**Hand-over after the visit to the university flight labs**

The labs, and two pilot schools, want an electric helicopter drone with a single main rotor. They will study rotor flight with it and carry test equipment outdoors. We would sell it from the catalogue, about 100 a year, to people who repair it themselves with hand tools.

What they need:

- Payload of 8 kg under the belly, and take-off mass below 25 kg, the limit for small unmanned aircraft.
- Four empty dummy pods with small wings, for airflow work. They are bolted on and never dropped.
- 24 minutes of hover without payload, at about 1,800 W.
- Main rotor at 1,200 rpm, which their balancing stands and strobes are set for. The flight cage allows a rotor circle of 2.3 m.
- With the main blades off, it must fit a van rack 2,000 mm long, 800 wide and 650 high.
- It lands on rough grass, with 80 mm clear under the load, and survives touching down at 1 m/s fully loaded.
- Work outdoors from -20 to 40 °C.
- A controlled descent if the main motor or the batteries fail.
- The pilot starts and stops it from outside the rotor circle. Anyone working on it can lock the motors out.

It must take what they own: 44.4 V, 11 Ah packs, 66 x 89 x 266 mm and 2.45 kg, with XT90 plugs; and a 124 g action camera with the usual two-finger M5 mount, looking back at the load.

Works cost should stay under €9,000, with no more than €15,000 for tooling.

We have a general machine shop with mills, lathes, saws, a router and a welding bench. Regular suppliers do castings, forgings, sheet work, composites, printing, mouldings, gears, springs, heat treatment, plating and electronics.

---

## What 21 kg asks of the rotor

I budget 13.4 kg empty, so 21.4 kg loaded: 210 N of lift. A 2.0 m disc then needs 210^1.5/√(2 × 1.225 × 3.14) = 1.10 kW of ideal power. With 15% loss and about 0.75 kW of blade drag (coefficient 0.012), that is 2.0 kW, or 16 N m at 1,200 rpm (126 rad/s).

A blade of about 0.33 kg, centred 0.53 m out, pulls 0.33 × 126² × 0.53 = 2.8 kN. At fixed speed this grows with the diameter squared, so the 2.3 m that the cage allows would mean 3.7 kN. At 1.7 m the mean lift coefficient rises from 0.32 to 0.52, which leaves less for climbs and gusts. I take 2.0 m.

## Choices that set the layout

| Question | Taken | Weighed | Why it loses |
|---|---|---|---|
| Blades | three, 68 mm chord | two, 102 mm | at least half as much pull again per grip |
| Main drive | motor and one gear stage | motor on the mast | 4.9 times the torque: about 3.7 kg of motor for 0.76, most of the 3.6 kg left below 25 |
| Tail drive | own motor | shaft from the main gear | two bevel pairs and a line of bearings; wires just run through the boom |
| Blade build | routed spruce | moulded carbon | its moulds eat the tooling budget |
| Landing gear | three legs | four | rocks on rough grass |

## A head for 2.8 kN

Each grip turns on a 10 mm steel spindle, on two radial bearings and a 10 x 18 thrust bearing. The pull ends in an M5 screw: 2,800/14.2 = 197 MPa, against a proof stress of 970 for class 12.9. The spindle flaps on a 5 mm pin in double shear, at 71 MPa, against two O-rings. It meets its bore at 5°, and the blade still clears the boom by over 60 mm. At the pin's hole the spindle sees 2,800/30 = 93 MPa, with bending by the drive on top; fatigue there, and the screw's preload, are still to be worked out.

The thrust bearing works at about its catalogue rating. It is therefore a wear part, greased through two plugs, and slides out through the blade fork.

## Spruce blades that must not flutter

Wood alone puts the centre of mass too far back. A 6 x 4 mm steel bar 10 mm ahead of the blade bolt brings it to about 29% of the chord. Two bonded aluminium plates take the root pull; over 2,140 mm² the bond sees 1.3 MPa. I estimate flutter above 1,900 rpm. The motor can't drive the rotor past 150 × 50.4 × 17/83 = 1,550. A whirl test must confirm the margin.

## Pitch control

Three servos move the swashplate through 15 mm arms, at points 120° apart. At 19° of pitch a blade twists back with about 0.33 × 0.015² × 126² × 0.31 = 0.37 N m. That is 16 N at its 22.5 mm horn and roughly 0.24 N m at a servo, which gives 0.8 N m continuously. Air loads come on top and need a flight test.

## Gear, motor and mast

A 17-tooth steel pinion drives an 83-tooth acetal gear, module 1.5. The drive gives 20 N m at the rotor continuously and 33 at peak, against 16. At 33 N m the motor draws about 106 A; its controller takes 120.

At 20 N m a tooth carries 321 N, about 20 MPa across 24 mm. Both gears' teeth are cut 0.15 mm thin. At 40 °C the acetal grows 0.14 mm in radius and uses about 0.1 of that 0.3 mm. In use it runs hotter than the air; near 80 °C the play is gone, so I must first establish its heat under load.

A sprag freewheel in the gear's hub lets the rotor run on when the motor stops. The 15 mm mast runs in two 15 x 28 x 7 bearings, in the deck and the top block.

## Tail

Peak torque needs 33/1.2 = 28 N from the tail, ideally 290 W; the 500 W motor has room for losses. Pitch changes thrust faster than speed would, so a fourth servo slides a sleeve on the shaft. The 360 mm tail rotor starts 20 mm behind the main tips. The 30 x 1 boom sees 28 N × 1 m/639 mm³ = 44 MPa.

## Packs, frame and balance

Hover for 24 minutes takes 1,800 × 0.4 = 720 Wh. One pack holds 488, two hold 977. They hang outside the side plates, ahead of the mast, to balance the tail.

The load hangs 70 mm ahead of the mast, so 8 kg moves the balance 26 mm forward. Packs set 50 mm back on their hook-and-loop strips recover 11; cyclic trims the rest.

## Landing on three legs

The rear leg carries 40% of the weight, 84 N. Its most stressed metal is the 14.8 mm neck of the leg plug: 84 × 247/318 = 65 MPa. The legs give about 3 mm, so 1 m/s means 1 + √(1 + 1/(9.81 × 0.003)) ≈ 7 times the weight, or 450 MPa. 7075 yields near 500. A printed foot would fail: its 14.5 mm plug sees 580 × 31/299 = 60 MPa, and PA12 bears about 48, so the feet are milled from 7075. There is no damper: a harder landing bends a leg, which is replaced. Three feet alone leave only 185 mm from the mast to the tipping line. Unloaded, the balance lies about 340 mm up, so the machine would go over at 29°. A strut on either side of the rear beam, as wide as the front feet, catches it at 22°; its end stays 82 mm up, clear of rough grass. Each strut is a leg's tube and plug with a rubber ferrule, and the whole loaded weight on its end gives 210 × 264/318 = 174 MPa in the plug's neck.

## Pieces for 100 machines

The tooling limit buys moulds only where one machine needs four of a shape. The nose is printed.

| Pieces | Material | Process |
|---|---|---|
| Side plates, tail fin, root plates | 7075 | laser-cut |
| Floor, battery carriers, rack plate, lock eyes | 5052 | laser-cut; rack plate and lock eyes bent |
| Deck, top block, leg beams, feet, lower ring, driver collar, scissor arm, pitch arms, pitch plate and ring | 7075 | milled |
| Saddles, caps, servo plates, battery mounts, heat sink | 6061 | milled |
| Hub, grips, upper ring, leg plugs, mast collars | 7075 | turned, then milled |
| Rails, leg tubes; boom | 7075; 6061 | sawn |
| Mast, spindles, tail hub | 42CrMo4 | turned; mast hardened; mast and spindles ground |
| Pinion; gear hub | 42CrMo4; 16MnCr5 | hobbed; turned and hardened |
| Main gear, swash guide | acetal | milled; gear hobbed |
| Rods, link eyes; bushes, sleeves | stainless; brass | turned |
| Blades; their bars | spruce; C45 | routed; sawn |
| Nose, rack, pod, small brackets | PA12 | powder-printed |
| Pylons, dummy pods | ASA | moulded; pylon floors laser-cut |

Motors, servos, bearings, freewheel, rod ends, controllers, fuses, ferrules, radio and fasteners are bought.

## Wires

Both packs meet on a fused power board in the nose. The main line has no fuse on the board, and the packs' protection boards alone would leave the leads unguarded if one of them failed. Each pack's socket therefore has a 100 A fuse right behind it. It passes the 85 A of a climb if the other pack drops out. At 200 A the leads' copper warms by about 9 K a second, and the fuse opens within 10 s, before their silicone overheats. A pack's own leads, up to its plug, lie ahead of the fuse and still rely on its protection board. The labs must say whether theirs have one; if not, the packs need fuses of their own.

An eye beside each pack socket takes a padlock, whose shackle also runs through an empty XT90 plug in the socket. Two such plugs, drilled 6.5 mm across, and two padlocks with 6 mm shackles 75 mm long come in the box. Tail wires run inside the boom. Rubber grommets guard the servo leads where they pass the deck.

## Building and opening it

Floor, rails and side plates come first. Deck, motor, gear, mast and servos form one unit that drops in from above; notches in the side plates let the gear pass. Legs, struts, boom and tail follow, then swashplate and head, nose, rack, packs and blades. The drive lifts out the same way. The nose opens with the camera on. Hex keys and spanners undo the screws and nuts, but not pressed bearings: these must be sold ready fitted in their housings.

## Check against the brief

| Target | Verdict |
|---|---|
| 8 kg payload | torque met, 16 of 20 N m; equipment has no mount of its own and bolts to the pylons in the pods' place; the labs must be asked whether that, and 50 mm of depth, will do, or the rack needs another mount; rack to be load-tested |
| Below 25 kg | met, 21.4 kg estimated |
| Four fixed pods | met; empty, bolted, no release |
| 24 min at 1,800 W | energy met, 720 of 977 Wh; power to be tested |
| 1,200 rpm, 2.3 m circle | circle met, 2.0 m; the speed takes 1,200 × 83/17/150 = 39 V at the motor, and losses on nearly flat packs have yet to be added |
| Van rack | met, about 1,735 x 700 x 540 mm of 2,000 x 800 x 650 |
| 80 mm under the load | met by the pods, 94 mm; equipment in their place may be 50 mm deep |
| 1 m/s landing | not shown: 450 of about 500 MPa in the rear leg's plug rests on an estimated 3 mm of give and leaves out the neck's sharp shoulder; that needs a radius, and the give a proper sum, before the drop test |
| -20 to 40 °C | to be tested, above all cold packs and O-rings |
| Controlled descent | to be tested; missed with both packs dead: a backup cell holds servos and radio, but the tail motor stops. The tail needs a 12S reserve pack that cuts in only when the main line fails, and feeds nothing else; a minute at 500 W takes 8 Wh. Still to be worked out are a changeover quick enough to keep the tail controller running, the pack's place, and a socket that can be padlocked like the others |
| Remote start, lock-out | start and stop met by radio, through both controllers' enable inputs; lock-out met at the pack sockets: with the packs unplugged, an empty plug is padlocked into each. The locking switch alone would cut the controllers' enable signal but not their power |
| Their packs and camera | met: room for 66 x 89 x 266 mm, XT90 sockets, M5 fingers with the lens aft |
| 100 a year | not shown; the processes suit small batches, but the shop's hours aren't counted yet |
| €9,000 and €15,000 | not costed; spruce blades, the printed nose and few moulds serve it; those hours and suppliers' prices must be summed before release |

I have yet to put the reserve pack into the model below, and I won't release it for flight until it is there.

design.py (build123d, millimetres) builds the pieces and their assembly, and ends with product, the parts list, where each made piece names the folder of its shop programs. Its other words: bodies: what moves as one, the first standing still; joins: how the copies of a body hold; joints: a tree, each at 0 in the pose drawn; loops: pins that close a linkage; couples: gears, screws, belts and cables; cables: drawn only; order: each copy with the way it comes from, and how far; show: about six seconds of the product at work; yearly: how many are made in a year; spec: the ratings, loads, sizes and flows of such a product; drives: what moves each axis; tools: tool points with their payload; balances: it walks, flies, swims or balances. Part 1 of 5:

FILE: design.py
"""Electric helicopter drone: three-blade head on a 120 degree swashplate, motor-driven tail with variable pitch, tripod and belly rack.
The mast is the z axis and the nose points to -y."""
import math
from types import SimpleNamespace as Sizes

from build123d import *


UP, DOWN, RIGHT, LEFT, AFT, FORE = (0, 0, 1), (0, 0, -1), (1, 0, 0), (-1, 0, 0), (0, 1, 0), (0, -1, 0)
SIDES = (1, -1)
ON = (Align.CENTER, Align.CENTER, Align.MIN)
UNDER = (Align.CENTER, Align.CENTER, Align.MAX)
PITCH = {2.5: 0.45, 3: 0.5, 4: 0.7, 5: 0.8}  # ISO metric coarse
CLEAR = {2.5: 2.9, 3: 3.4, 4: 4.5, 5: 5.5}  # ISO 273 medium
INSERT_L = {3: 4, 4: 6}  # brass heat-set inserts, in holes of d + 1
COUNTERSINK_D = 6.8  # for ISO 10642 M3
CORNER = 3.5  # milled inside corners
SMALL_CORNER = 2
LEAD_IN = 0.4
PRESS = 0.02  # interference of press fits
BOND = 0.03  # play of seats that take retaining compound
SLIP = 0.02  # play of bores that are pushed onto a shaft or a pilot
EPOXY = 0.1  # play of pins and bushes that are bonded into wood


def spot(x, y, z, out=UP, x_dir=None):
    """A place whose z axis points out of the work: holes are cut, and screws stand, on such places."""
    return Location(Plane((x, y, z), x_dir=x_dir, z_dir=out))


def tight(d):
    """The seat for a bearing of this outside diameter; small rings take half the interference."""
    return d - (PRESS if d > 25 else PRESS / 2)


def polar(r, angle):
    return r * math.cos(math.radians(angle)), r * math.sin(math.radians(angle))


def circle_of(n, r, z, out=UP, start=0):
    return [spot(*polar(r, start + 360 * k / n), z, out) for k in range(n)]


def radial(r, angle, z=0):
    return spot(*polar(r, angle), z, (*polar(1, angle), 0))


def raised(places, by):
    return [at * Pos(0, 0, by) for at in places]


def each(parents, places):
    return [parent * at for parent in parents for at in places]


def way(at):
    """The z axis of a place."""
    return Plane(at).z_dir


# ---------------------------------------------------------------- main rotor
ROTOR_R = 1000
HUB_Z = 525
AZIMUTH = 76  # of the first blade; the rotor turns clockwise seen from above
ARMS = (0, 120, 240)
MAST_D, MAST_BORE, MAST_Z = 15, 7, 340  # bore and lower end
MAST_FIT_D, MAST_TOP_D = MAST_D - SLIP, MAST_D - 0.05  # bare in its bearings; above them, where the swashplate slides, chrome adds 0.02
HUB_R, HUB_W, HUB_H, HUB_FLAT, HUB_EDGE = 30, 18, 18, 13, 4
HUB_STEM_D, HUB_STEM_Z, HUB_CONE_Z, HUB_CONE_R = 25, -22, -20, 19.5
HUB_BORE, HUB_SLIT, HUB_NUT_SEAT = MAST_TOP_D + 0.03, 1, 11  # the cross bolt draws the slit stem shut on the mast
MAST_L = HUB_Z + HUB_H / 2 - MAST_Z
HUB_BOLT = radial(HUB_FLAT, 180, -15.5)
CROSS_HOLE, FIT_HOLE = 4.1, 4.03  # close hole for the collar's M4 bolt, and reamed hole for the hub's
# each spindle flaps on a level pin against two O-rings, 5 degrees each way before it meets its bore
SPINDLE_FROM, SPINDLE_PIN_R, SPINDLE_PIN_D, SPINDLE_ROOM_D = 12, 18, 5, 11.2
DAMPER_CORD, DAMPER_W, DAMPER_SEAT_D, DAMPER_SEAT_L = 2.5, 2.9, 14, 5.5  # squeezed by a fifth, they spread and fill the seat's length
DROOP = 1.2  # at rest the blades' weight presses the dampers down so far
SPINDLE_WASHER_D, SPINDLE_WASHER_T, SPINDLE_THREAD, SHIM_T, BACKING_D = 12.5, 2.5, 12, 0.5, 16
END_PLAY, JOURNAL_PLAY = 0.1, 0.01  # the washer seats on the spindle's end, and leaves the grip's bearings free
FORK_PLAY, FORK_MOUTH = 0.06, 0.8  # the blade bolt closes the play
# a grip from the hub outward: radial bearing, shoulder, thrust bearing, backing ring, shim, radial bearing
GRIP = Sizes(d=25, h=23, side=11.5, start=31, shoulder=36, thrust=52, stack=64, fork=68, bolt=109, end=118, slot=14, bore=13.5, hole=5.1, screw=5, bearing=(10, 19, 5), thrust_d=18, thrust_w=5.5, backing=1,
             tap=3, taps=(40, 48), plugs=(39, 47))
BLADE = Sizes(span=ROTOR_R - GRIP.bolt, lead=19, trail=49, thick=8.2, edge=0.8, root=GRIP.slot, root_r=21, pad=28, blend=70, tip=65, tip_chord=12, hole=8,
              plate=1.5, plate_r=14, plate_l=30, pins=[(12, -10), (24, -10), (22, 8)])  # two bonded plates carry the pull from the wood to the bolt
ROOT_PIN_D = 3  # two of them hang the steel bar on the root plates
# A steel bar behind the leading edge, from root to tip, brings the blade's centre of mass to 29 % of the chord and stiffens it in torsion, against flutter
WEIGHT, WEIGHT_AT = (816, 6, 4), Pos(412, BLADE.pins[0][1], -3)
# Blades are sorted into sets within 2 g, and each one's trim weight is cut, to any length that its slot takes, until the three balance within 0.1 g at the tip
TRIM, TRIM_AT, TRIM_SLOT_L = (25, 4, 4), Pos(800, 0, -4), 50
WEIGHT_PLAY = 0.2  # epoxy fills the slots flush, and they are painted over
BUSH_FLANGE = (5.8, 0.4, 3.2, 1.8)  # radius and height of its rim and its crown, which fills the bore's hollow in the fork
HORN_X, HORN_Y = 13, 22.5  # the pitch link's ball, on the trailing side of the grip
PITCH_ARM_H, PITCH_ARM_T = 8, 4
BLADE_PITCH = 20  # each way; in flight -2.5 to 10.8 of collective, and 8 of cyclic on top
FOLD = (-120, 100)

# ---------------------------------------------------------------- swashplate and links
SWASH_Z, SWASH_TRAVEL, SWASH_TILT = 480, 7.5, 11
SWASH_BALL = Sizes(bore=MAST_D, sphere=22, w=12, d=26, ring_w=9)  # spherical bearing of the GE15 series
SWASH_BEARING, SWASH_BEARING_Z = (30, 42, 7), -13.5  # 6806
UPPER_D, UPPER_TOP, UPPER_R, UPPER_ANGLES = 32, 6, 22, (60, 180, 300)
LOWER_D, LOWER_H, LOWER_R, LOWER_REACH, LOWER_ANGLES = 49, 8, 38, 32, (-30, 210, 90)
LOWER_LIP_D = SWASH_BEARING[1] - 3
LUG, POST_T = 7, 5.2  # width and height of the lugs that carry the balls, and the thickness of the lower ring's posts
BALL_D, BALL_W, BALL_NECK, BALL_BORE, EYE_D, EYE_W, SHANK_D = 6, 7, 3.6, 2.6, 8.6, 2.8, 4.6  # rod ends, M2.5
BALL_SWING = 24  # each way, before the eye meets the ball's neck
LONG_END, SHORT_END = 24, 11  # from the ball's centre to the end of the shank
STUD_L, RUN_OUT = 6, 1
LINK_EYE_D, LINK_EYE_L, LINK_EYE_W, FORK_GAP, FORK_W, FORK_END, PIN_D, PIN_PLAY = 6, 9, 4, 4.2, 10, 2.75, 2, 0.03
EYE_LINK_L = LINK_EYE_L + RUN_OUT + SHORT_END
PITCH_ROD_D, PITCH_ROD_L = 4, 8
DRIVER_D, DRIVER_H, DRIVER_PIVOT = 23, 7, 17.5
DIMPLE_D, DIMPLE_L = 3.1, 1.75  # the driver's set screw stands in the mast, and fixes the swashplate's phase
DRIVER_Z = HUB_Z + HUB_STEM_Z - DRIVER_H / 2
SCISSOR_L, SCISSOR_H, SCISSOR_FORKS = 18, 6, (5.2, 9.2)
GUIDE_Y, GUIDE_W, GUIDE_T, GUIDE_H, GUIDE_SLOT, GUIDE_BALL_D, GUIDE_SLEEVE_D, GUIDE_SLEEVE_L = 50, 26, 12, 56, (33, 4.6), 8, 4, 23
GUIDE_BORE = GUIDE_BALL_D + 0.1

# ---------------------------------------------------------------- servos and mast tower
SERVO = Sizes(l=35.5, w=15, up=8, down=19, ears=49, ear_t=2, axis=9.5, boss=1.5, spline=5.9, top=13.5, holes=[(x, y) for x in (-21.25, 21.25) for y in (-4, 4)])
SERVO_ARM, SERVO_ARM_Z, SERVO_ARM_T, SERVO_SWING = 15, 16, 5, 40
SERVO_PLATE_L, SERVO_PLATE_W, SERVO_PLATE_T, SERVO_PLATE_PITCH = 50, 32, 6, 24
TOWER_DOWEL_D, TOWER_DOWEL_L = 3, 8  # one in each end of a servo plate lines up the two mast bearings
SERVO_X, REAR_SERVO_Y = 44, 49  # the faces under the ears
DECK_Z, DECK_T, DECK_FLOOR, DECK_Y, DECK_RIM, DECK_SCREW_DROP = 396, 10, 4, (-125, 72), 7, 7
DECK_VENT_D = 20
GROMMET = Sizes(hole=8, bore=5, d=12, panel=1.5, flange=1.8, room=14)
LEAD_X, LEAD_Y, CLIP_Z, CLIP, CLIP_OUT = 45, 59, 348, (14, 14, 1.2), 5  # the servos' leads go down behind the gear
DECK_BAYS = ((-120, -40), (-36, 30), (34, 67))
TOP_BLOCK_Z, TOP_BLOCK_T, BOSS_D, BOSS_DROP = DECK_Z + SERVO_PLATE_L, 6, 40, 3
MAST_BEARING, BEARING_LIP_D = (15, 28, 7), 24  # 6902
RETAINER_OUT, WASHER = 2.4, (3.2, 7, 0.5)  # from a bearing's rim to the screws whose washers keep it in; ISO 7089 M3

# ---------------------------------------------------------------- main drive
MOTOR = Sizes(d=88, h=54, base_d=64, base_h=13, stator=78, stack=25, shaft=10, out=49, flat=(0, 11), pilot=30, screw=4, circle=44, deep=8, lead=12)
MODULE, PINION_TEETH, GEAR_TEETH, BACKLASH = 1.5, 17, 83, 0.15
MOTOR_Y = -MODULE * (PINION_TEETH + GEAR_TEETH) / 2
GEAR_Z, GEAR_W, GEAR_WEB, GEAR_RECESS_D, GEAR_WINDOW_D, GEAR_WINDOW_R, GEAR_SCREW_R = 369, 24, 5, 108, 22, 39.5, 20.5
PINION_W, PINION_HUB_D, PINION_HUB_L = 26, 20, 9
GEAR_HUB_D, GEAR_FLANGE_D, GEAR_FLANGE_T = 34, 48, 5
FREEWHEEL_D, FREEWHEEL_W = 23, 12  # its sprags run directly on the hardened mast and hub
GEAR_BORE, SPACER_BORE = GEAR_HUB_D + 0.05, MAST_D + 0.1
GEAR_HUB_L = FREEWHEEL_W + 2 * MAST_BEARING[2]
COLLAR_D, COLLAR_H, COLLAR_NOSE, COLLAR_SEAT, SPACER_D = 28, 9, 4, 10, 18
SPACER_L = DECK_Z - DECK_T - GEAR_Z - GEAR_HUB_L / 2

# ---------------------------------------------------------------- frame
FRAME_X, FRAME_Z, PLATE_T = 60, 258, 2
NOTCH_Y, NOTCH_Z = 26, GEAR_Z - GEAR_W / 2 - 3  # the gear passes here, so the drive lifts out of the frame as one unit
SIDE_OUTLINE = [(-178, FRAME_Z), (204, FRAME_Z), (204, 346), (110, 346), (76, DECK_Z),
                (NOTCH_Y, DECK_Z), (NOTCH_Y, NOTCH_Z), (-NOTCH_Y, NOTCH_Z), (-NOTCH_Y, DECK_Z), (-130, DECK_Z), (-178, 352)]
SIDE_WINDOWS = [(-150, -128, 282, 340), (-118, -56, 282, 376), (-44, -8, 282, 338), (34, 76, 282, 334), (108, 144, 282, 330)]
RAIL, RAIL_Y = 10, (-172, 204)
RAIL_X = FRAME_X - RAIL / 2
RAIL_SCREW_Y, FLOOR_SCREW_Y, DECK_SCREW_Y = (-165, -141, -117, -20, 70, 148, 168, 186), (-105, 10, 140), (-111, -55, 41, 61)
FLOOR_T, FLOOR_Y = 1.5, (-156, 170)
FLOOR_Z = FRAME_Z + RAIL + FLOOR_T
SWITCH_Y, SWITCH_Z, SWITCH_D = 168, 296, 6

# ---------------------------------------------------------------- boom and tail
BOOM_D, BOOM_WALL, BOOM_Z, BOOM_Y, BOOM_PIN_HOLE = 30, 1, 340, (82, 1160), 3.1
CLAMP_T, CLAMP_GAP, CLAMP_X, CLAMP_W, CAP_EAR, CAP_R, CAP_BOSS = 14, 0.5, 22.5, 54, 9.5, 19.5, 22
SADDLE_Y, SADDLE_H, SADDLE_SCREW_Z = (92, 192), 24, (-6, -18)
TAIL_CLAMP_Y, RECEIVER_Y = (1105, 1150), 280
TAIL_X, TAIL_Y, TAIL_R = -68, 1200, 180
FIN_X, FIN_T = -19, 3
FIN_OUTLINE = [(-105, 30), (0, 30), (26, 14), (26, -44), (8, -70), (44, -196), (14, -196), (-62, -54), (-105, -30)]  # about the tail shaft
FIN_WINDOW = [(-48, -54), (2, -54), (-2, -70), (27, -174), (20, -174)]
TAIL_MOTOR = Sizes(d=46, h=29, base_d=36, base_h=5, stator=40, stack=14, shaft=6, out=FIN_X - TAIL_X + 6, flat=(4.4, 7.6), pilot=10, screw=3, circle=25, deep=5, lead=0)  # the flat is a notch, which keeps the hub on
TAIL_GRIP = Sizes(d=13, h=11, side=5.5, start=6.5, shoulder=9.5, thrust=14, stack=21, fork=24, bolt=34, end=39, slot=6, bore=5.5, hole=3.1, screw=2.5, bearing=(4, 8, 3), thrust_d=8, thrust_w=3.5, backing=0,
                  tap=2.5, taps=(11.75,), plugs=())
# The tail blades are paired within 0.02 g after painting
TAIL_BLADE = Sizes(span=TAIL_R - TAIL_GRIP.bolt, lead=10, trail=26, thick=4, edge=0.8, root=TAIL_GRIP.slot, root_r=8, pad=12, blend=32, tip=18, tip_chord=12, hole=5, plate=0.8, plate_r=7, plate_l=15, pins=[])
TAIL_HUB_D, TAIL_HUB_L, TAIL_HUB_NECK, JOURNAL_THREAD, JOURNAL_WASHER = 12, 11, 5.2, 7, (2.7, 5, 0.5)  # ISO 7092 M2.5
TAIL_HORN = (TAIL_GRIP.taps[0], TAIL_GRIP.side + BALL_W / 2)
TAIL_PITCH, TAIL_TRAVEL, TAIL_SERVO_ARM, TAIL_SERVO_SWING = 20, 3, 16, 10.5
PITCH_PLATE_T, PITCH_PLATE_W = 6, 14
SLIDER_BEARING, SLEEVE_COLLAR_D, SLEEVE_COLLAR_L, SLEEVE_PLAY = (8, 16, 5), 10.5, 6, 0.03  # 688
TAIL_RING_D, TAIL_RING_LIP_D, TAIL_RING_T, TAIL_RING_BALL = 21, 14, 6, 20
TAIL_RING_Z = -EYE_LINK_L - PITCH_PLATE_T / 2 - SLEEVE_COLLAR_L - TAIL_RING_T / 2
TAIL_SERVO_PLATE_L, TAIL_SERVO_PLATE_PITCH = 62, 54
TAIL_SERVO_PLATE_W = 2 * (FIN_X - FIN_T - TAIL_X + TAIL_RING_Z)

# ---------------------------------------------------------------- legs
LEG_D, LEG_WALL, LEG_SLOPE, LEG_SWEEP = 18, 1.5, 43, 38
LEG_X, LEG_Y, LEG_Z, REAR_LEG_Y = 118, -172, 250, 228
LEG_ROOTS = [(LEG_X, LEG_Y, -LEG_SWEEP), (-LEG_X, LEG_Y, 180 + LEG_SWEEP), (0, REAR_LEG_Y, 90)]
TANG_T, TANG, TANG_HOLES, LEG_FROM, LEG_BOLT_AT, PLUG_END, PLUG_D = 8, (-24, 33), (-3, 15), 36, 46, 72, 14.8  # measured along the leg
LEG_L, LEG_HOLE = 296, 4.2
FOOT_BEND, FOOT_LEVEL, FOOT_PLUG, FOOT_PLUG_D = 34, 7.4, 20, 14.5
FOOT_ROWS = [(-LEG_SLOPE, 9), (-30, 9), (-15, 8.8), (0, 8.2), (11, 7.2), (20, 5.6), (26, 3.6), (28.5, 1.5)]  # slope and radius along the bend
BEAM_H, BEAM_FLOOR, BEAM_WALL, BEAM_SCREW_EDGE = 24, 4, 2.5, 7
LEG_FORK, LEG_FORK_W, LEG_SLOT = (-42, 18), 20, -27
FRONT_BEAM = Sizes(y=-141, w=38, half=96, pockets=[(-80, 80)], roots=LEG_ROOTS[:2])
REAR_BEAM = Sizes(y=176, w=50, half=68, pockets=[(-65.5, -13), (13, 65.5)], roots=LEG_ROOTS[2:])
STRUT_X, STRUT_Z, STRUT_SLOPE = 43, 246.5, 27  # a leg's plug and tube on either side of the rear beam catch the machine when it tips
FERRULE_D, FERRULE_DEEP, FERRULE_END = 24, 18, 6
RADIO_AT, CRADLE_D, CRADLE_W = 200, 25, 22
SMA = Sizes(d=6.35, pitch=0.706, flats=8, barrel=11, nut=2, panel=2, crimp=4.5, tail=13)  # right-angle bulkhead jack, 1/4-36
TIE_AT, TIE_W, TIE_T, RADIO_LEAD = (96, 162), 3.6, 1, 2  # along the leg

# ---------------------------------------------------------------- batteries
PACK_W, PACK_L, PACK_H, PACK_X, PACK_Y, PACK_Z = 66, 266, 89, 99, -73, 331.5  # the packs balance the tail, and are set up to 50 further aft to trim a load
CARRIER_T, STRAP_Y, STRAP_W, STRAP_T = 3, (-46, 46), 20, 1.2
PACK_PAD, CARRIER_BAR = (250, 16, 2), 20  # hook-and-loop strips along the carrier's two bars keep the pack from sliding
CARRIER_BACK = CARRIER_T + PACK_PAD[2]
CARRIER_WINDOWS = [(-110, 28), (0, 152), (110, 28)]  # place and length
MOUNT_Y, MOUNT_H, MOUNT_T, MOUNT_WEB, MOUNT_PITCH, MOUNT_Z = (-86, 86), 60, 10, 1.5, 36, 324
MOUNT_W = PACK_X - CARRIER_BACK - FRAME_X - PLATE_T
HORN_OUTLINE = [(-16, 0), (16, 0), (16, 4), (6.5, 4), (6.5, 22), (0, 34), (-8, 34), (-8, 30), (0, 20), (0, 4), (-16, 4)]
HORN_SCREW_X = (-11, 11)

# ---------------------------------------------------------------- nose; rows are height, half width, front, corner radius
NOSE_BACK, WALL, LIP, FIT = -180, 2, 5, 0.25
TUB_ROWS = [(276, 54, -282, 10), (297, 71, -300, 18), (319, 72, -319, 23), (328, 72, -322, 18), (345, 72, -322, 18)]
LID_ROWS = [(354, 72, -322, 18), (368, 61, -304, 14)]
CAP_ROWS = [(368, 58.2, -301.2, 11.2), (369, 59, -302, 12), (389, 59, -301, 12), (403, 50, -285, 9)]
TUB_Z, BAND_Z, LID_Z, CAP_Z, BAND_PROUD = TUB_ROWS[0][0], TUB_ROWS[-1][0], LID_ROWS[-1][0], CAP_ROWS[-1][0], 0.8
NOSE_POSTS = [(s * 44, y) for s in SIDES for y in (-240, -192)]
NOSE_EAR_Y, NOSE_EAR_Z = -169, (294, 336)
PLUG_Y, PLUG_Z, XT90, XT90_FLANGE, XT90_PITCH = -268, 377, (21, 10.5), (38, 14, 2.5), 30
LOCK_EYE = Sizes(t=1.5, w=12, start=11.2, end=21, h=17, bend=1, hole=6.5, hole_z=10)  # a padlock goes through it and through an empty plug in the socket
FUSE, FUSE_LUG = (12, 10, 41), 35.5  # the lead from the board meets the fuse so far behind the socket
SINK_W, SINK_L, SINK_Y, SINK_BASE, SINK_H, SINK_FINS, SINK_FIN_T, SINK_FIN_L = 48, 88, -228, 4, 9, 9, 1.6, 68
SINK_SCREWS = [(s * 20, t * 40) for s in SIDES for t in SIDES]
ESC, ESC_PITCH, ESC_Z, ESC_SOCKET_L = (36, 70, 21), 60, 391, 10
MOTOR_PLUG, TAIL_PLUG = Sizes(w=22, h=8, inside=8, out=14), Sizes(w=12, h=5.5, inside=6, out=9)  # three poles, keyed
BOARD_W, BOARD_L, BOARD_T, BOARD_CORNER, BOARD_Y, BOARD_Z = 74, 104, 1.6, 3, -238, 300
BOARD_HOLES = [(s * (BOARD_W / 2 - 4.5), t * (BOARD_L / 2 - 4.5)) for s in SIDES for t in SIDES]
XT90_PINS, XT90_HOLE, XT90_MATED = 11, 4.6, 30  # pitch and holes of the board's sockets, and their height with the plug in
BOARD_PLUGS = Sizes(battery=(13, -44), main=(13, -17.5), small=(27, 9), signal=(31, 24), flight=(-8, 46), switch=(18, 46))  # the first four on both sides
CAMERA, CAMERA_Y, CAMERA_Z, CAMERA_TILT, CAMERA_DROP = (62, 26, 41), -250, 245, 28, 10
FINGER_T, FINGER_GAP, FINGER_R, BRACKET_X = 3, 3.2, 7, 46  # three-finger action camera mount, M5
FLIGHT_UNIT, FLIGHT_Y, PAD_T = (44, 84, 16), -10, 3
SMALL_UNIT, SMALL_UNIT_Y, SMALL_UNIT_X, SMALL_UNIT_PITCH = (30, 58, 14), 110, 24, 46
BACKUP_CELL, BACKUP_X = (26, 70, 14), -38

# ---------------------------------------------------------------- belly rack
RACK_Y, RACK_Z, RACK_C, RACK_H, RACK_R, RACK_SEAM, RACK_TIP, RACK_RISE = -70, 236.5, 96, 33, 16, 160, 105, 5.5
RACK_PLATE_T, RACK_PLATE_TIP, RACK_BEND_R, RACK_PITCH = 1.5, 88, 3, 40
RACK_PLATE_X, RACK_TIP_X, RACK_SPACER = 146, (20, 80), FRAME_Z - RACK_Z - RACK_PLATE_T
STATIONS = [(101, 198), (224, 207)]  # from the centre line, and the height of the pylon's top
MOULD_WALL, DRAFT = 1.8, 1.5
PYLON_W, PYLON_L, PYLON_SHIFT, PYLON_SHOULDER, PYLON_FLOOR_T = 61, 145, 14.5, 7, 2
STANDOFF_L, STANDOFF_FLATS, STANDOFF_THREAD = 60, 7, 12  # they carry the load through the pylon
PYLON_RIM = MOULD_WALL + STANDOFF_L
PYLON_H = PYLON_RIM + PYLON_FLOOR_T
STORE_DROP, STORE_D, STORE_NOSE_D, STORE_NOSE, STORE_NOSE_L, STORE_SEAT = 22, 36, 30, -141, 35, 3  # empty shapes
STORE_TAIL, STORE_TAIL_D, STORE_TAIL_L = 212, 20, 20
STORE_BACK_W, STORE_BACK_L, STORE_BACK_Y = 32, 116, -14
STORE_WINGS, WING_ROOT_T, WING_TIP_T, WING_EDGE = [(-40, 76, 24), (171, 92, 38)], 2.8, 1.4, 0.6  # place, half span and root chord of canard and wing
STORE_SPRUE_Y, DRAIN_D = 35, 8  # the pylon's floor drains over the store's sprue mark
RIB_Y, RIB_T, RIB_W, RIB_TAB = (-90, -36, 36, 100, 150), 0.9, 3, 2.5  # the ribs' ends line up the two halves
POD_W, POD_L, POD_H, POD_CHAMFER, POD_SCREW_X = 124, 62, 37, 11, 38
ALTIMETER = (42, 16, 15)

# ---------------------------------------------------------------- where the pieces stand
ROTOR = Pos(0, 0, HUB_Z) * Rot(0, 0, AZIMUTH)
HEADS = [ROTOR * Rot(0, 0, a) * Pos(SPINDLE_PIN_R, 0, 0) * Rot(0, DROOP, 0) * Pos(-SPINDLE_PIN_R, 0, 0) for a in ARMS]
UPPER, LOWER = Pos(0, 0, SWASH_Z) * Rot(0, 0, AZIMUTH), Pos(0, 0, SWASH_Z)
DRIVER = Pos(0, 0, DRIVER_Z) * Rot(0, 0, AZIMUTH)
GEAR = Pos(0, 0, GEAR_Z) * Rot(0, 0, 90)
PINION = Pos(0, MOTOR_Y, GEAR_Z) * Rot(0, 0, 90)
MOTOR_AT = Pos(0, MOTOR_Y, DECK_Z) * Rot(0, 0, 90)
DECK, TOP_BLOCK = Pos(0, 0, DECK_Z), Pos(0, 0, TOP_BLOCK_Z)
COLLARS = [Pos(0, 0, DECK_Z - DECK_T + MAST_BEARING[2]) * Rot(0, 0, AZIMUTH), Pos(0, 0, GEAR_Z - GEAR_HUB_L / 2) * Rot(0, 0, AZIMUTH) * Rot(180, 0, 0)]
SERVO_Y, SERVO_Z = polar(LOWER_R, LOWER_ANGLES[0])[1] + SERVO_ARM, DECK_Z + SERVO_PLATE_L / 2
TAIL = spot(TAIL_X, TAIL_Y, BOOM_Z, LEFT, UP)
TAIL_HEADS = [TAIL, TAIL * Rot(0, 0, 180)]
TAIL_MOTOR_AT = spot(FIN_X, TAIL_Y, BOOM_Z, RIGHT, FORE)
SERVOS = [spot(SERVO_X, SERVO_Y, SERVO_Z, LEFT, UP), spot(-SERVO_X, SERVO_Y, SERVO_Z, RIGHT, UP), spot(SERVO_ARM, REAR_SERVO_Y, SERVO_Z, FORE, UP)]
TAIL_SERVO = spot(TAIL_X - TAIL_RING_Z, TAIL_Y - TAIL_SERVO_ARM - SERVO.axis, BOOM_Z - TAIL_RING_BALL - SERVO_ARM_Z - SERVO_ARM_T / 2, UP, AFT)
OUTPUTS = [at * Pos(SERVO.axis, 0, 0) * Rot(0, 0, turn) for at, turn in zip([*SERVOS, TAIL_SERVO], (-90, 90, 90, 0))]
SADDLES = [spot(0, y, BOOM_Z, FORE, RIGHT) for y in SADDLE_Y]
TAIL_SADDLES = [spot(0, y, BOOM_Z, FORE, DOWN) for y in TAIL_CLAMP_Y]
RECEIVER_MOUNT = spot(0, RECEIVER_Y, BOOM_Z, FORE, LEFT)
CAPS = [*SADDLES, *TAIL_SADDLES, RECEIVER_MOUNT]
PACKS = [Pos(s * PACK_X, PACK_Y, PACK_Z) * Rot(0, 0, 90 - 90 * s) for s in SIDES]
MOUNTS = [spot(s * (FRAME_X + PLATE_T + MOUNT_W / 2), PACK_Y + y, MOUNT_Z, (0, -s, 0), (s, 0, 0)) for s in SIDES for y in MOUNT_Y]
HORNS = [at * Pos(0, MOUNT_H / 2, 0) for at in MOUNTS[::2]]
RACK = Pos(0, RACK_Y, RACK_Z)
RACK_TIPS = [RACK * Rot(0, 0, a) * Pos(RACK_SEAM, 0, 0) for a in (0, 180)]
PYLONS = [Pos(s * x, RACK_Y, z) for x, z in STATIONS for s in SIDES]
STORES = raised(PYLONS, -PYLON_H - STORE_DROP)
POD = Pos(0, RACK_Y, RACK_Z - RACK_H)
SINK, BOARD = Pos(0, SINK_Y, CAP_Z), Pos(0, BOARD_Y, BOARD_Z)
SOCKETS = [spot(s * CAP_ROWS[1][1], PLUG_Y, PLUG_Z, (s, 0, 0), AFT) for s in SIDES]
BRACKET = Pos(0, CAMERA_Y, CAMERA_Z)
CAMERA_AT = BRACKET * Rot(-CAMERA_TILT, 0, 0)
SMALL_UNITS = [Pos(s * SMALL_UNIT_X, SMALL_UNIT_Y, FLOOR_Z) for s in SIDES]


def leg_place(x, y, heading, z=LEG_Z, slope=LEG_SLOPE):
    """z runs down the leg, and y lies level, across it."""
    return Pos(x, y, z) * Rot(0, 0, heading) * Rot(0, 90 + slope, 0)


LEGS = [leg_place(*root) for root in LEG_ROOTS]
STRUTS = [leg_place(s * STRUT_X, REAR_BEAM.y + REAR_BEAM.w / 2 + TANG_T / 2, 90 - 90 * s, STRUT_Z, STRUT_SLOPE) for s in SIDES]
STRUT_HOLES = [Pos(0, TANG_T / 2, 0) * spot(*(at * Pos(0, 0, z)).position, AFT) for at in STRUTS for z in TANG_HOLES]  # on the tangs' rear faces
CRADLE = Location(Plane((LEGS[1] * Pos(0, 0, RADIO_AT)).position, x_dir=Vector(AFT).cross(way(LEGS[1])), z_dir=way(LEGS[1])))

# ---------------------------------------------------------------- holes, each list in the coordinates of the piece that it is named for
HUB_PINS = [Rot(0, 0, a) * spot(SPINDLE_PIN_R, HUB_W / 2, 0, AFT) for a in ARMS]
GRIP_TAPS, GRIP_PLUGS = [spot(x, GRIP.side, 0, AFT) for x in GRIP.taps], [spot(x, -GRIP.side, 0, FORE) for x in GRIP.plugs]
HORN_SEAT = spot(HORN_X, HORN_Y - BALL_W / 2, 0, AFT)
TAIL_HORN_SEAT = spot(TAIL_HORN[0], TAIL_GRIP.side, 0, AFT)
UPPER_SEATS = [radial(UPPER_R - BALL_W / 2, a) for a in UPPER_ANGLES]
SCISSOR_SEAT = spot(UPPER_R, BALL_W / 2, 0, FORE)
LOWER_SEATS = [radial(LOWER_R - BALL_W / 2, a) for a in LOWER_ANGLES]
LOWER_RETAINERS = circle_of(3, SWASH_BEARING[1] / 2 + RETAINER_OUT, SWASH_BEARING_Z, DOWN, LOWER_ANGLES[0])
SERVO_ARM_SEAT = spot(SERVO_ARM, 0, SERVO_ARM_Z, DOWN)
TAIL_RING_SEAT = radial(TAIL_RING_BALL - BALL_W / 2, 180)
SERVO_TAPS = [spot(x, y, 0, DOWN) for x, y in SERVO.holes]
SERVO_PLATE_TOP, SERVO_PLATE_FOOT = ([spot(s * SERVO_PLATE_L / 2, t * SERVO_PLATE_PITCH / 2, SERVO_PLATE_T / 2, (s, 0, 0)) for t in SIDES] for s in SIDES)
SERVO_PLATE_DOWELS = [spot(s * SERVO_PLATE_L / 2, 0, SERVO_PLATE_T / 2, (s, 0, 0)) for s in SIDES]
TOWER_DOWELS = [tuple(at.position)[:2] for at in each(SERVOS, SERVO_PLATE_DOWELS[:1])]
TAIL_SERVO_PLATE_TAPS = [spot(s * TAIL_SERVO_PLATE_PITCH / 2, -TAIL_SERVO_PLATE_W / 2, SERVO_PLATE_T / 2, FORE) for s in SIDES]
DECK_RETAINERS = circle_of(3, MAST_BEARING[1] / 2 + RETAINER_OUT, -DECK_T, DOWN, 90)
DECK_TAPS = [spot(s * FRAME_X, y, -DECK_SCREW_DROP, (s, 0, 0)) for s in SIDES for y in DECK_SCREW_Y]
DECK_VENTS, DECK_GROMMETS = [(s * 39, MOTOR_Y + t * 20) for s in SIDES for t in SIDES], [spot(s * LEAD_X, LEAD_Y, 0) for s in SIDES]
BLOCK_RETAINERS = circle_of(6, MAST_BEARING[1] / 2 + RETAINER_OUT, TOP_BLOCK_T, UP, 30)
BLOCK_GUIDE_TAPS = [spot(s * 8, GUIDE_Y, TOP_BLOCK_T / 2, AFT) for s in SIDES]
GEAR_TAPS = circle_of(6, GEAR_SCREW_R, -GEAR_WEB / 2)
PINION_TAP = radial(PINION_HUB_D / 2, 0, -(PINION_W + PINION_HUB_L) / 2)
COLLAR_BOLT = radial(COLLAR_SEAT, 180, COLLAR_NOSE + COLLAR_H / 2)
SADDLE_TAPS = [spot(s * FRAME_X, z, 0, (s, 0, 0)) for s in SIDES for z in SADDLE_SCREW_Z]
CLAMP_TAPS = [spot(s * CLAMP_X, -CLAMP_GAP, 0, AFT) for s in SIDES]
CAP_PIN = spot(0, CAP_BOSS, 0, AFT)
MOUNT_INNER, MOUNT_OUTER = ([spot(s * MOUNT_W / 2, t * MOUNT_PITCH / 2, 0, (s, 0, 0)) for t in SIDES] for s in (-1, 1))
MOUNT_TOP = [spot(x, MOUNT_H / 2, 0, AFT) for x in HORN_SCREW_X]
BEAM_SCREW_Y = [beam.y + s * (beam.w / 2 - BEAM_SCREW_EDGE) for beam in (FRONT_BEAM, REAR_BEAM) for s in SIDES]
RACK_SCREW_Y = [s * RACK_PITCH / 2 for s in SIDES]
TUB_EARS = [spot(s * FRAME_X, NOSE_EAR_Y, z, (s, 0, 0)) for s in SIDES for z in NOSE_EAR_Z]
TUB_BRACKET = [spot(s * BRACKET_X, CAMERA_Y, TUB_Z, DOWN) for s in SIDES]
TUB_BOARD = [spot(x, BOARD_Y + y, BOARD_Z) for x, y in BOARD_HOLES]
CAP_POSTS = [spot(x, y, LID_Z, DOWN) for x, y in NOSE_POSTS]
CAP_SINK = [spot(x, SINK_Y + y, CAP_Z) for x, y in SINK_SCREWS]
CAP_SOCKETS = each(SOCKETS, [Pos(s * XT90_PITCH / 2, 0, 0) for s in SIDES])
SINK_PITCH = (SINK_W - SINK_FIN_T) / (SINK_FINS - 1)
SINK_TAPS = [spot(s * SINK_PITCH / 2, s * ESC_PITCH / 2, 0, DOWN) for s in SIDES]
STANDOFF_ENDS = [spot(0, 0, 0), spot(0, 0, -STANDOFF_L, DOWN)]
RACK_TOP = [spot(s * RACK_PLATE_X, y, 0) for s in SIDES for y in RACK_SCREW_Y]
RACK_POD = [spot(s * POD_SCREW_X, 0, -RACK_H, DOWN) for s in SIDES]
RACK_TIP_TOP = [Rot(0, -RACK_RISE, 0) * spot(x, 0, 0) for x in RACK_TIP_X]
PYLON_TOP = [spot(0, y, 0) for y in RACK_SCREW_Y]
STORE_HOLES = raised(PYLON_TOP, STORE_DROP)
SMALL_UNIT_TAPS = [spot(0, s * SMALL_UNIT_PITCH / 2, 0, DOWN) for s in SIDES]
RECEIVER_TAPS = [spot(s * 12, 0, 0, DOWN) for s in SIDES]
SEAT = 6  # nylon under the heads of sunk screws


def motor_taps(m):
    return circle_of(4, m.circle / 2, 0, DOWN, 45)


def fork_holes(root):
    """The two screws through a leg's fork, heads to the front, or to the right on the rear leg."""
    side = -1 if root[0] >= 0 else 1
    return [leg_place(*root) * spot(0, side * LEG_FORK_W / 2, s, (0, side, 0)) for s in TANG_HOLES]


# ================================================================ features
def drill(places, d, depth):
    with Locations(*places):
        Cylinder(d / 2, depth, align=UNDER, mode=Mode.SUBTRACT)


def tap(places, d, depth):
    """A blind thread, with its core hole three pitches deeper."""
    drill(places, d, depth)
    drill(places, d - PITCH[d], depth + 3 * PITCH[d])


def blind_hole(places, d, depth):
    """A drilled hole with its point of 118 degrees."""
    with BuildPart(mode=Mode.PRIVATE) as bit:
        turned([(0, 0), (d / 2, 0), (d / 2, -depth), (0, -depth - 0.3 * d)])
    with Locations(*places):
        add(bit.part, mode=Mode.SUBTRACT)


def seat(places, d, depth):
    """A bore for a bearing, with a lead-in."""
    drill(places, d, depth)
    with Locations(*places):
        Cone(d / 2, d / 2 + LEAD_IN, LEAD_IN, align=UNDER, mode=Mode.SUBTRACT)


def insert_holes(places, d):
    drill(places, d + 1, INSERT_L[d])
    drill(places, d + 0.4, INSERT_L[d] + 3)


def bosses(places, d, depth):
    with Locations(*places):
        Cylinder(d / 2, depth, align=UNDER)


def block(x, y, z, mode=Mode.ADD):
    """A box between two values on each axis."""
    with Locations((sum(x) / 2, sum(y) / 2, sum(z) / 2)):
        Box(abs(x[1] - x[0]), abs(y[1] - y[0]), abs(z[1] - z[0]), mode=mode)


def turned(profile, axis=Axis.Z, mode=Mode.ADD):
    """Revolves a closed list of (radius, place along the axis)."""
    with BuildSketch(Plane.XZ if axis == Axis.Z else Plane.YX) as section:
        with BuildLine():
            Polyline(*profile, close=True)
        make_face()
    revolve(section.sketch, axis, mode=mode)


def bush_profile(bore, d, z0, z1, c=LEAD_IN):
    r, R = bore / 2, d / 2
    return [(r, z0), (R - c, z0), (R, z0 + c), (R, z1 - c), (R - c, z1), (r, z1)]


def inside_corners(sketch):
    """The vertices of a sketch's outline at which the metal turns inward."""
    face = sketch.face()
    ring = lambda v: sum(face.is_inside(Vector(v) + Vector(polar(0.2, 7 + 22.5 * k))) for k in range(16))
    return [v for v in face.outer_wire().vertices() if ring(v) > 8]


def gear_outline(teeth):
    """Involute teeth of 20 degrees, the first on +x."""
    r = MODULE * teeth / 2
    base, tip, root = r * math.cos(math.radians(20)), r + MODULE, r - 1.25 * MODULE
    involute = lambda q: math.tan(a := math.acos(min(base / q, 1))) - a
    half = lambda q: math.degrees((math.pi * MODULE / 2 - BACKLASH) / (2 * r) + involute(r) - involute(q))
    low = max(base, root)
    with BuildSketch() as outline:
        with BuildLine():
            for k in range(teeth):
                flank = lambda q, s, k=k: polar(q, 360 * k / teeth + s * half(q))
                for s in SIDES:
                    ThreePointArc(flank(low, s), flank((low + r) / 2 + 0.4, s), flank(tip, s))
                    if low > root:
                        Line(flank(root, s), flank(low, s))
                RadiusArc(flank(tip, -1), flank(tip, 1), -tip)
                RadiusArc(flank(root, 1), flank(root, -1, k + 1), -root)
        make_face()
    return outline.sketch


def rounded_loft(rows, inset=0.0):
    """A nose shell's body through its rows, or the room inside it."""
    sections = []
    for z, half, front, r in rows:
        with BuildSketch(Plane.XY.offset(z)) as row:
            with Locations((0, (front + NOSE_BACK) / 2)):
                Rectangle(2 * (half - inset), NOSE_BACK - front - 2 * inset)
            fillet(row.vertices().group_by(Axis.Y)[0], r - inset)
            fillet(row.vertices().group_by(Axis.Y)[-1], 4 - min(inset, 3))
        sections.append(row.sketch.face())
    return Solid.make_loft([f.outer_wire() for f in sections], ruled=True)


def shifted(row, dz):
    return (row[0] + dz, *row[1:])


# ================================================================ main rotor
def aerofoil(b, x, lead, thick):
    """A NACA four-digit section at x, with its leading edge toward -y and a blunt trailing edge."""
    chord = b.trail + lead
    half = lambda u: 5 * thick * (0.2969 * u ** 0.5 - 0.126 * u - 0.3516 * u ** 2 + 0.2843 * u ** 3 - 0.1036 * u ** 4) + u * b.edge / 2
    stations = [(k / 10) ** 2 for k in range(11)]
    points = [Vector(x, u * chord - lead, s * half(u)) for s, us in ((1, stations[::-1]), (-1, stations[1:])) for u in us]
    return Wire([Edge.make_spline(points, parameters=list(range(len(points)))), Edge.make_line(points[-1], points[0])])


def blade_plan(b):
    """The outline that trims the root: round about the bolt, and swept out to both edges."""
    with BuildSketch() as plan:
        with BuildLine():
            ThreePointArc(polar(b.root_r, 125), (-b.root_r, 0), polar(b.root_r, 260))
            back, front = Vector(polar(b.root_r, 125)) + Vector(polar(1.6 * b.trail, 35)), Vector(polar(b.root_r, 260)) + Vector(polar(2 * b.lead, -10))
            Polyline(polar(b.root_r, 125), back, (b.span + 1, back.Y), (b.span + 1, front.Y), front, polar(b.root_r, 260))
        make_face()
    return plan.sketch


def root_holes(b, z):
    drill([spot(0, 0, z)], b.hole, 2 * z)
    if b.pins:
        drill([spot(x, y, z) for x, y in b.pins], ROOT_PIN_D + EPOXY, 2 * z)


def blade(b):
    """It is straight, and its root is faced on both sides for the plates."""
    chord, fat = b.lead + b.trail, 1.2 * b.root
    sections = [aerofoil(b, -b.root_r - 1, b.lead, fat), aerofoil(b, b.pad, b.lead, fat), aerofoil(b, b.blend, b.lead, b.thick)]
    for t in (0, 0.3, 0.55, 0.75, 0.9, 1):
        x, cut = b.span - b.tip * (1 - t), (chord - b.tip_chord) * t ** 2.6
        sections.append(aerofoil(b, x, b.lead - cut, b.thick * (1 - cut / chord) ** 0.8))
    with BuildPart() as part:
        add(Solid.make_loft(sections, ruled=True))
        extrude(blade_plan(b), b.root, both=True, mode=Mode.INTERSECT)
        for s in SIDES:
            block((-b.blend, b.blend), (-chord, chord), (s * (b.root / 2 - b.plate), s * b.root), Mode.SUBTRACT)
        root_holes(b, b.root)
    return part.part


# the slots in the underside: the middle of the floor, length between the centres of the ends, and width
BLADE_SLOTS = [(WEIGHT_AT * Pos(0, 0, WEIGHT[2]), WEIGHT[0], WEIGHT[1] + WEIGHT_PLAY), (TRIM_AT * Pos((TRIM[0] - TRIM_SLOT_L) / 2, 0, TRIM[2]), TRIM_SLOT_L, TRIM[1] + WEIGHT_PLAY)]


def make_main_blade():
    with BuildPart() as part:
        add(blade(BLADE))
        for floor, length, width in BLADE_SLOTS:
            with BuildSketch(Plane(floor)):
                SlotCenterToCenter(length, width)
            extrude(amount=-BLADE.root, mode=Mode.SUBTRACT)
    return part.part


def make_blade_weight():
    with BuildPart() as part:
        Box(*WEIGHT, align=ON)
        drill([spot(x - WEIGHT_AT.position.X, 0, WEIGHT[2]) for x, y in BLADE.pins[:2]], ROOT_PIN_D + EPOXY, WEIGHT[2])
    return part.part


def make_trim_weight():
    with BuildPart() as part:
        Box(*TRIM, align=ON)
    return part.part


def make_tail_blade():
    return blade(TAIL_BLADE)


def root_plate(b):
    with BuildPart() as part:
        with BuildSketch() as plan:
            Rectangle(b.plate_l, 2 * b.plate_r, align=(Align.MIN, Align.CENTER))
            fillet(plan.vertices().group_by(Axis.X)[-1], 4)
            Circle(b.plate_r)
        extrude(amount=b.plate)
        root_holes(b, b.plate)
    return part.part


def make_root_plate():
    return root_plate(BLADE)


def make_tail_root_plate():
    return root_plate(TAIL_BLADE)


BUSH_R, BUSH_NECK = (BLADE.hole - EPOXY) / 2, BLADE.root / 2
BUSH_PROFILE = [(BUSH_R - LEAD_IN, 0.2), (BUSH_R, 0.2 + LEAD_IN), (BUSH_R, BUSH_NECK), (BUSH_FLANGE[0], BUSH_NECK), (BUSH_FLANGE[0], BUSH_NECK + BUSH_FLANGE[1]), (BUSH_FLANGE[2], BUSH_NECK + BUSH_FLANGE[3])]
TAIL_BUSH_PROFILE = bush_profile(TAIL_GRIP.hole, TAIL_BLADE.hole - EPOXY, -TAIL_BLADE.root / 2, TAIL_BLADE.root / 2, 0.2)


def make_blade_bush():
    """One goes into the root from each side, and bears on the bolt right up to the fork's cheek."""
    with BuildPart() as part:
        turned([(GRIP.hole / 2, BUSH_PROFILE[0][1]), *BUSH_PROFILE, (GRIP.hole / 2, BUSH_PROFILE[-1][1])])
    return part.part


def make_tail_bush():
    with BuildPart() as part:
        turned(TAIL_BUSH_PROFILE)
    return part.part


HUB_PROFILE = [(HUB_STEM_D / 2, HUB_STEM_Z), (HUB_STEM_D / 2, HUB_CONE_Z), (HUB_CONE_R, -HUB_H / 2), (HUB_R + 2, -HUB_H / 2), (HUB_R + 2, HUB_H / 2)]


def hub_plan():
    with BuildSketch() as plan:
        with PolarLocations(HUB_R / 2, len(ARMS)):
            Rectangle(HUB_R, HUB_W)
        RegularPolygon(HUB_FLAT, 6, major_radius=False, rotation=30)
        fillet(inside_corners(plan), 6.5)
    return plan.sketch


def make_hub():
    mouths = [radial(HUB_R, a) for a in ARMS]
    with BuildPart() as part:
        extrude(hub_plan().moved(Pos(0, 0, HUB_STEM_Z)), HUB_H / 2 - HUB_STEM_Z, UP)
        fillet([e for e in part.edges().group_by(Axis.Z)[-1] if math.hypot(e.center().X, e.center().Y) < HUB_R - 1], HUB_EDGE)
        turned([*HUB_PROFILE[:-1], (HUB_R + 2, HUB_STEM_Z)], mode=Mode.SUBTRACT)
        drill([spot(0, 0, HUB_H / 2)], HUB_BORE, HUB_H / 2 - HUB_STEM_Z)
        block((HUB_NUT_SEAT, HUB_R), (-HUB_W, HUB_W), (HUB_STEM_Z, -HUB_H / 2), Mode.SUBTRACT)
        block((-HUB_SLIT / 2, HUB_SLIT / 2), (-HUB_R, HUB_R), (HUB_STEM_Z, -HUB_H / 2 - HUB_SLIT), Mode.SUBTRACT)
        blind_hole(mouths, DAMPER_SEAT_D, DAMPER_SEAT_L)
        seat(mouths, DAMPER_SEAT_D, LEAD_IN)
        blind_hole(mouths, SPINDLE_ROOM_D, HUB_R - SPINDLE_FROM + 0.2)
        drill(HUB_PINS, SPINDLE_PIN_D - PRESS, HUB_W)
        drill([HUB_BOLT], FIT_HOLE, HUB_FLAT + HUB_NUT_SEAT)
    return part.part


SPINDLE_END, JOURNAL_R = GRIP.stack + END_PLAY, (GRIP.bearing[0] - JOURNAL_PLAY) / 2
SPINDLE_PROFILE = [(JOURNAL_R - LEAD_IN, SPINDLE_FROM), (JOURNAL_R, SPINDLE_FROM + LEAD_IN), (JOURNAL_R, HUB_R), (SPINDLE_WASHER_D / 2, HUB_R), (SPINDLE_WASHER_D / 2, GRIP.start), (JOURNAL_R, GRIP.start),
                   (JOURNAL_R, SPINDLE_END - LEAD_IN), (JOURNAL_R - LEAD_IN, SPINDLE_END)]


def make_spindle():
    """Its collar keeps the dampers in the hub, and is the inner bearing's stop."""
    with BuildPart() as part:
        turned([(0, SPINDLE_FROM), *SPINDLE_PROFILE, (0, SPINDLE_END)], Axis.X)
        tap([spot(SPINDLE_END, 0, 0, RIGHT)], GRIP.screw, SPINDLE_THREAD)
        drill(HUB_PINS[:1], SPINDLE_PIN_D + PIN_PLAY, HUB_W)
    return part.part


def make_spindle_washer():
    with BuildPart() as part:
        Cylinder(SPINDLE_WASHER_D / 2, SPINDLE_WASHER_T, align=ON)
        drill([spot(0, 0, SPINDLE_WASHER_T)], GRIP.hole, SPINDLE_WASHER_T)
    return part.part


def grip_bore(g):
    """From the hub end: the inner bearing's seat, the shoulder, and the bore that the thrust stack slides into, which runs on through the fork."""
    r, slip = tight(g.bearing[1]) / 2, (g.bearing[1] + BOND) / 2
    return [(r + LEAD_IN, g.start), (r, g.start + LEAD_IN), (r, g.shoulder), (g.bore / 2, g.shoulder), (g.bore / 2, g.thrust), (slip, g.thrust), (slip, g.end - LEAD_IN), (slip + LEAD_IN, g.end)]


def grip_profile(g):
    return [(g.d / 2 - 1, g.end), (g.d / 2, g.end - 1), (g.d / 2, g.start + LEAD_IN), (g.d / 2 - LEAD_IN, g.start)]

def grip(g):
    with BuildPart() as part:
        turned(grip_bore(g) + grip_profile(g), Axis.X)
        block((g.start, g.end), (-g.side if g.plugs else -g.d, g.side), (-g.h / 2, g.h / 2), Mode.INTERSECT)
        with BuildSketch(Plane.XZ):
            with Locations(((g.fork + g.end + g.slot) / 2, 0)):
                RectangleRounded(g.end + g.slot - g.fork, g.slot + FORK_PLAY, 0.3 * g.slot)
            with Locations((g.end, 0)):
                RegularPolygon(g.slot / 2 + FORK_MOUTH, 4)
        extrude(amount=g.d, both=True, mode=Mode.SUBTRACT)
        drill([spot(g.bolt, 0, g.h / 2)], g.hole, g.h)
        drill([*[spot(x, g.side, 0, AFT) for x in g.taps], *[spot(x, -g.side, 0, FORE) for x in g.plugs]], g.tap, g.side)
    return part.part


def make_blade_grip():
    return grip(GRIP)


def make_tail_grip():
    return grip(TAIL_GRIP)


def make_pitch_arm():
    face, back, outer = GRIP.side, GRIP.side + PITCH_ARM_T, HORN_Y - BALL_W / 2
    with BuildPart() as part:
        with BuildSketch() as plan:
            with BuildLine():
                Polyline((GRIP.taps[1] + 5, face), (GRIP.taps[1] + 5, back), (GRIP.taps[0] - 5, back), (HORN_X + 9, outer), (HORN_X - 4, outer), (HORN_X - 4, outer - 5), (HORN_X + 8, outer - 5), (GRIP.start + 2, face), close=True)
            make_face()
            fillet(inside_corners(plan), CORNER)
        extrude(amount=PITCH_ARM_H / 2, both=True)
        drill(raised(GRIP_TAPS, PITCH_ARM_T), CLEAR[3], PITCH_ARM_T)
        drill([HORN_SEAT], 2.5, 5)
    return part.part


MAST_STEP = TOP_BLOCK_Z + TOP_BLOCK_T + 2 - MAST_Z
MAST_PROFILE = [*bush_profile(MAST_BORE, MAST_FIT_D, 0, MAST_L, 0.6)[:3], (MAST_FIT_D / 2, MAST_STEP), (MAST_TOP_D / 2, MAST_STEP + 1), *bush_profile(MAST_BORE, MAST_TOP_D, 0, MAST_L, 0.6)[3:]]


def make_mast():
    with BuildPart() as part:
        turned(MAST_PROFILE)
        for at, d in ((ROTOR * HUB_BOLT, FIT_HOLE), (COLLARS[1] * COLLAR_BOLT, CROSS_HOLE)):
            drill([spot(-MAST_D, 0, at.position.Z - MAST_Z, LEFT)], d, 2 * MAST_D)
        blind_hole([spot(-MAST_D / 2, 0, DRIVER_Z - MAST_Z, LEFT)], DIMPLE_D, DIMPLE_L)
    return part.part


COLLAR_PROFILE = [(SPACER_D / 2, 0), (SPACER_D / 2, COLLAR_NOSE), (COLLAR_D / 2 - LEAD_IN, COLLAR_NOSE), (COLLAR_D / 2, COLLAR_NOSE + LEAD_IN), (COLLAR_D / 2, COLLAR_NOSE + COLLAR_H)]


def make_mast_collar():
    with BuildPart() as part:
        turned([(MAST_D / 2, 0), *COLLAR_PROFILE, (MAST_D / 2, COLLAR_NOSE + COLLAR_H)])
        block((-COLLAR_D, -COLLAR_SEAT), (-COLLAR_D, COLLAR_D), (0, 2 * COLLAR_H), Mode.SUBTRACT)
        drill([COLLAR_BOLT], CROSS_HOLE, COLLAR_SEAT)
        drill([COLLAR_BOLT], 4, COLLAR_D)
    return part.part


def make_gear_spacer():
    with BuildPart() as part:
        Cylinder(SPACER_D / 2, SPACER_L, align=ON)
        drill([spot(0, 0, SPACER_L)], SPACER_BORE, SPACER_L)
    return part.part


# ================================================================ reduction
def make_main_gear():
    with BuildPart() as part:
        extrude(gear_outline(GEAR_TEETH), GEAR_W / 2, both=True)
        drill([spot(0, 0, s * GEAR_W / 2, (0, 0, s)) for s in SIDES], GEAR_RECESS_D, (GEAR_W - GEAR_WEB) / 2)
        drill([spot(0, 0, GEAR_W / 2)], GEAR_BORE, GEAR_W)
        drill(circle_of(6, GEAR_WINDOW_R, GEAR_W / 2, start=30), GEAR_WINDOW_D, GEAR_W)
        drill(raised(GEAR_TAPS, GEAR_WEB), CLEAR[3], GEAR_WEB)
    return part.part


GEAR_HUB_PROFILE = [(GEAR_HUB_D / 2, -GEAR_HUB_L / 2), (GEAR_HUB_D / 2, -GEAR_WEB / 2 - GEAR_FLANGE_T), (GEAR_FLANGE_D / 2, -GEAR_WEB / 2 - GEAR_FLANGE_T), (GEAR_FLANGE_D / 2, -GEAR_WEB / 2),
                    (GEAR_HUB_D / 2, -GEAR_WEB / 2), (GEAR_HUB_D / 2, GEAR_HUB_L / 2 - LEAD_IN), (GEAR_HUB_D / 2 - LEAD_IN, GEAR_HUB_L / 2)]
GEAR_HUB_SEAT = tight(MAST_BEARING[1]) / 2
GEAR_HUB_BORE = [(GEAR_HUB_SEAT + LEAD_IN, GEAR_HUB_L / 2), (GEAR_HUB_SEAT, GEAR_HUB_L / 2 - LEAD_IN), (GEAR_HUB_SEAT, FREEWHEEL_W / 2), (FREEWHEEL_D / 2, FREEWHEEL_W / 2)]  # the upper half


def make_gear_hub():
    with BuildPart() as part:
        turned(GEAR_HUB_PROFILE + GEAR_HUB_BORE + [(r, -z) for r, z in GEAR_HUB_BORE[::-1]])
        drill(GEAR_TAPS, 3, GEAR_FLANGE_T)
    return part.part


PINION_HUB_PROFILE = [(PINION_HUB_D / 2, -PINION_W / 2 - PINION_HUB_L), (PINION_HUB_D / 2, -PINION_W / 2 - 0.6), (PINION_HUB_D / 2 + 0.6, -PINION_W / 2)]
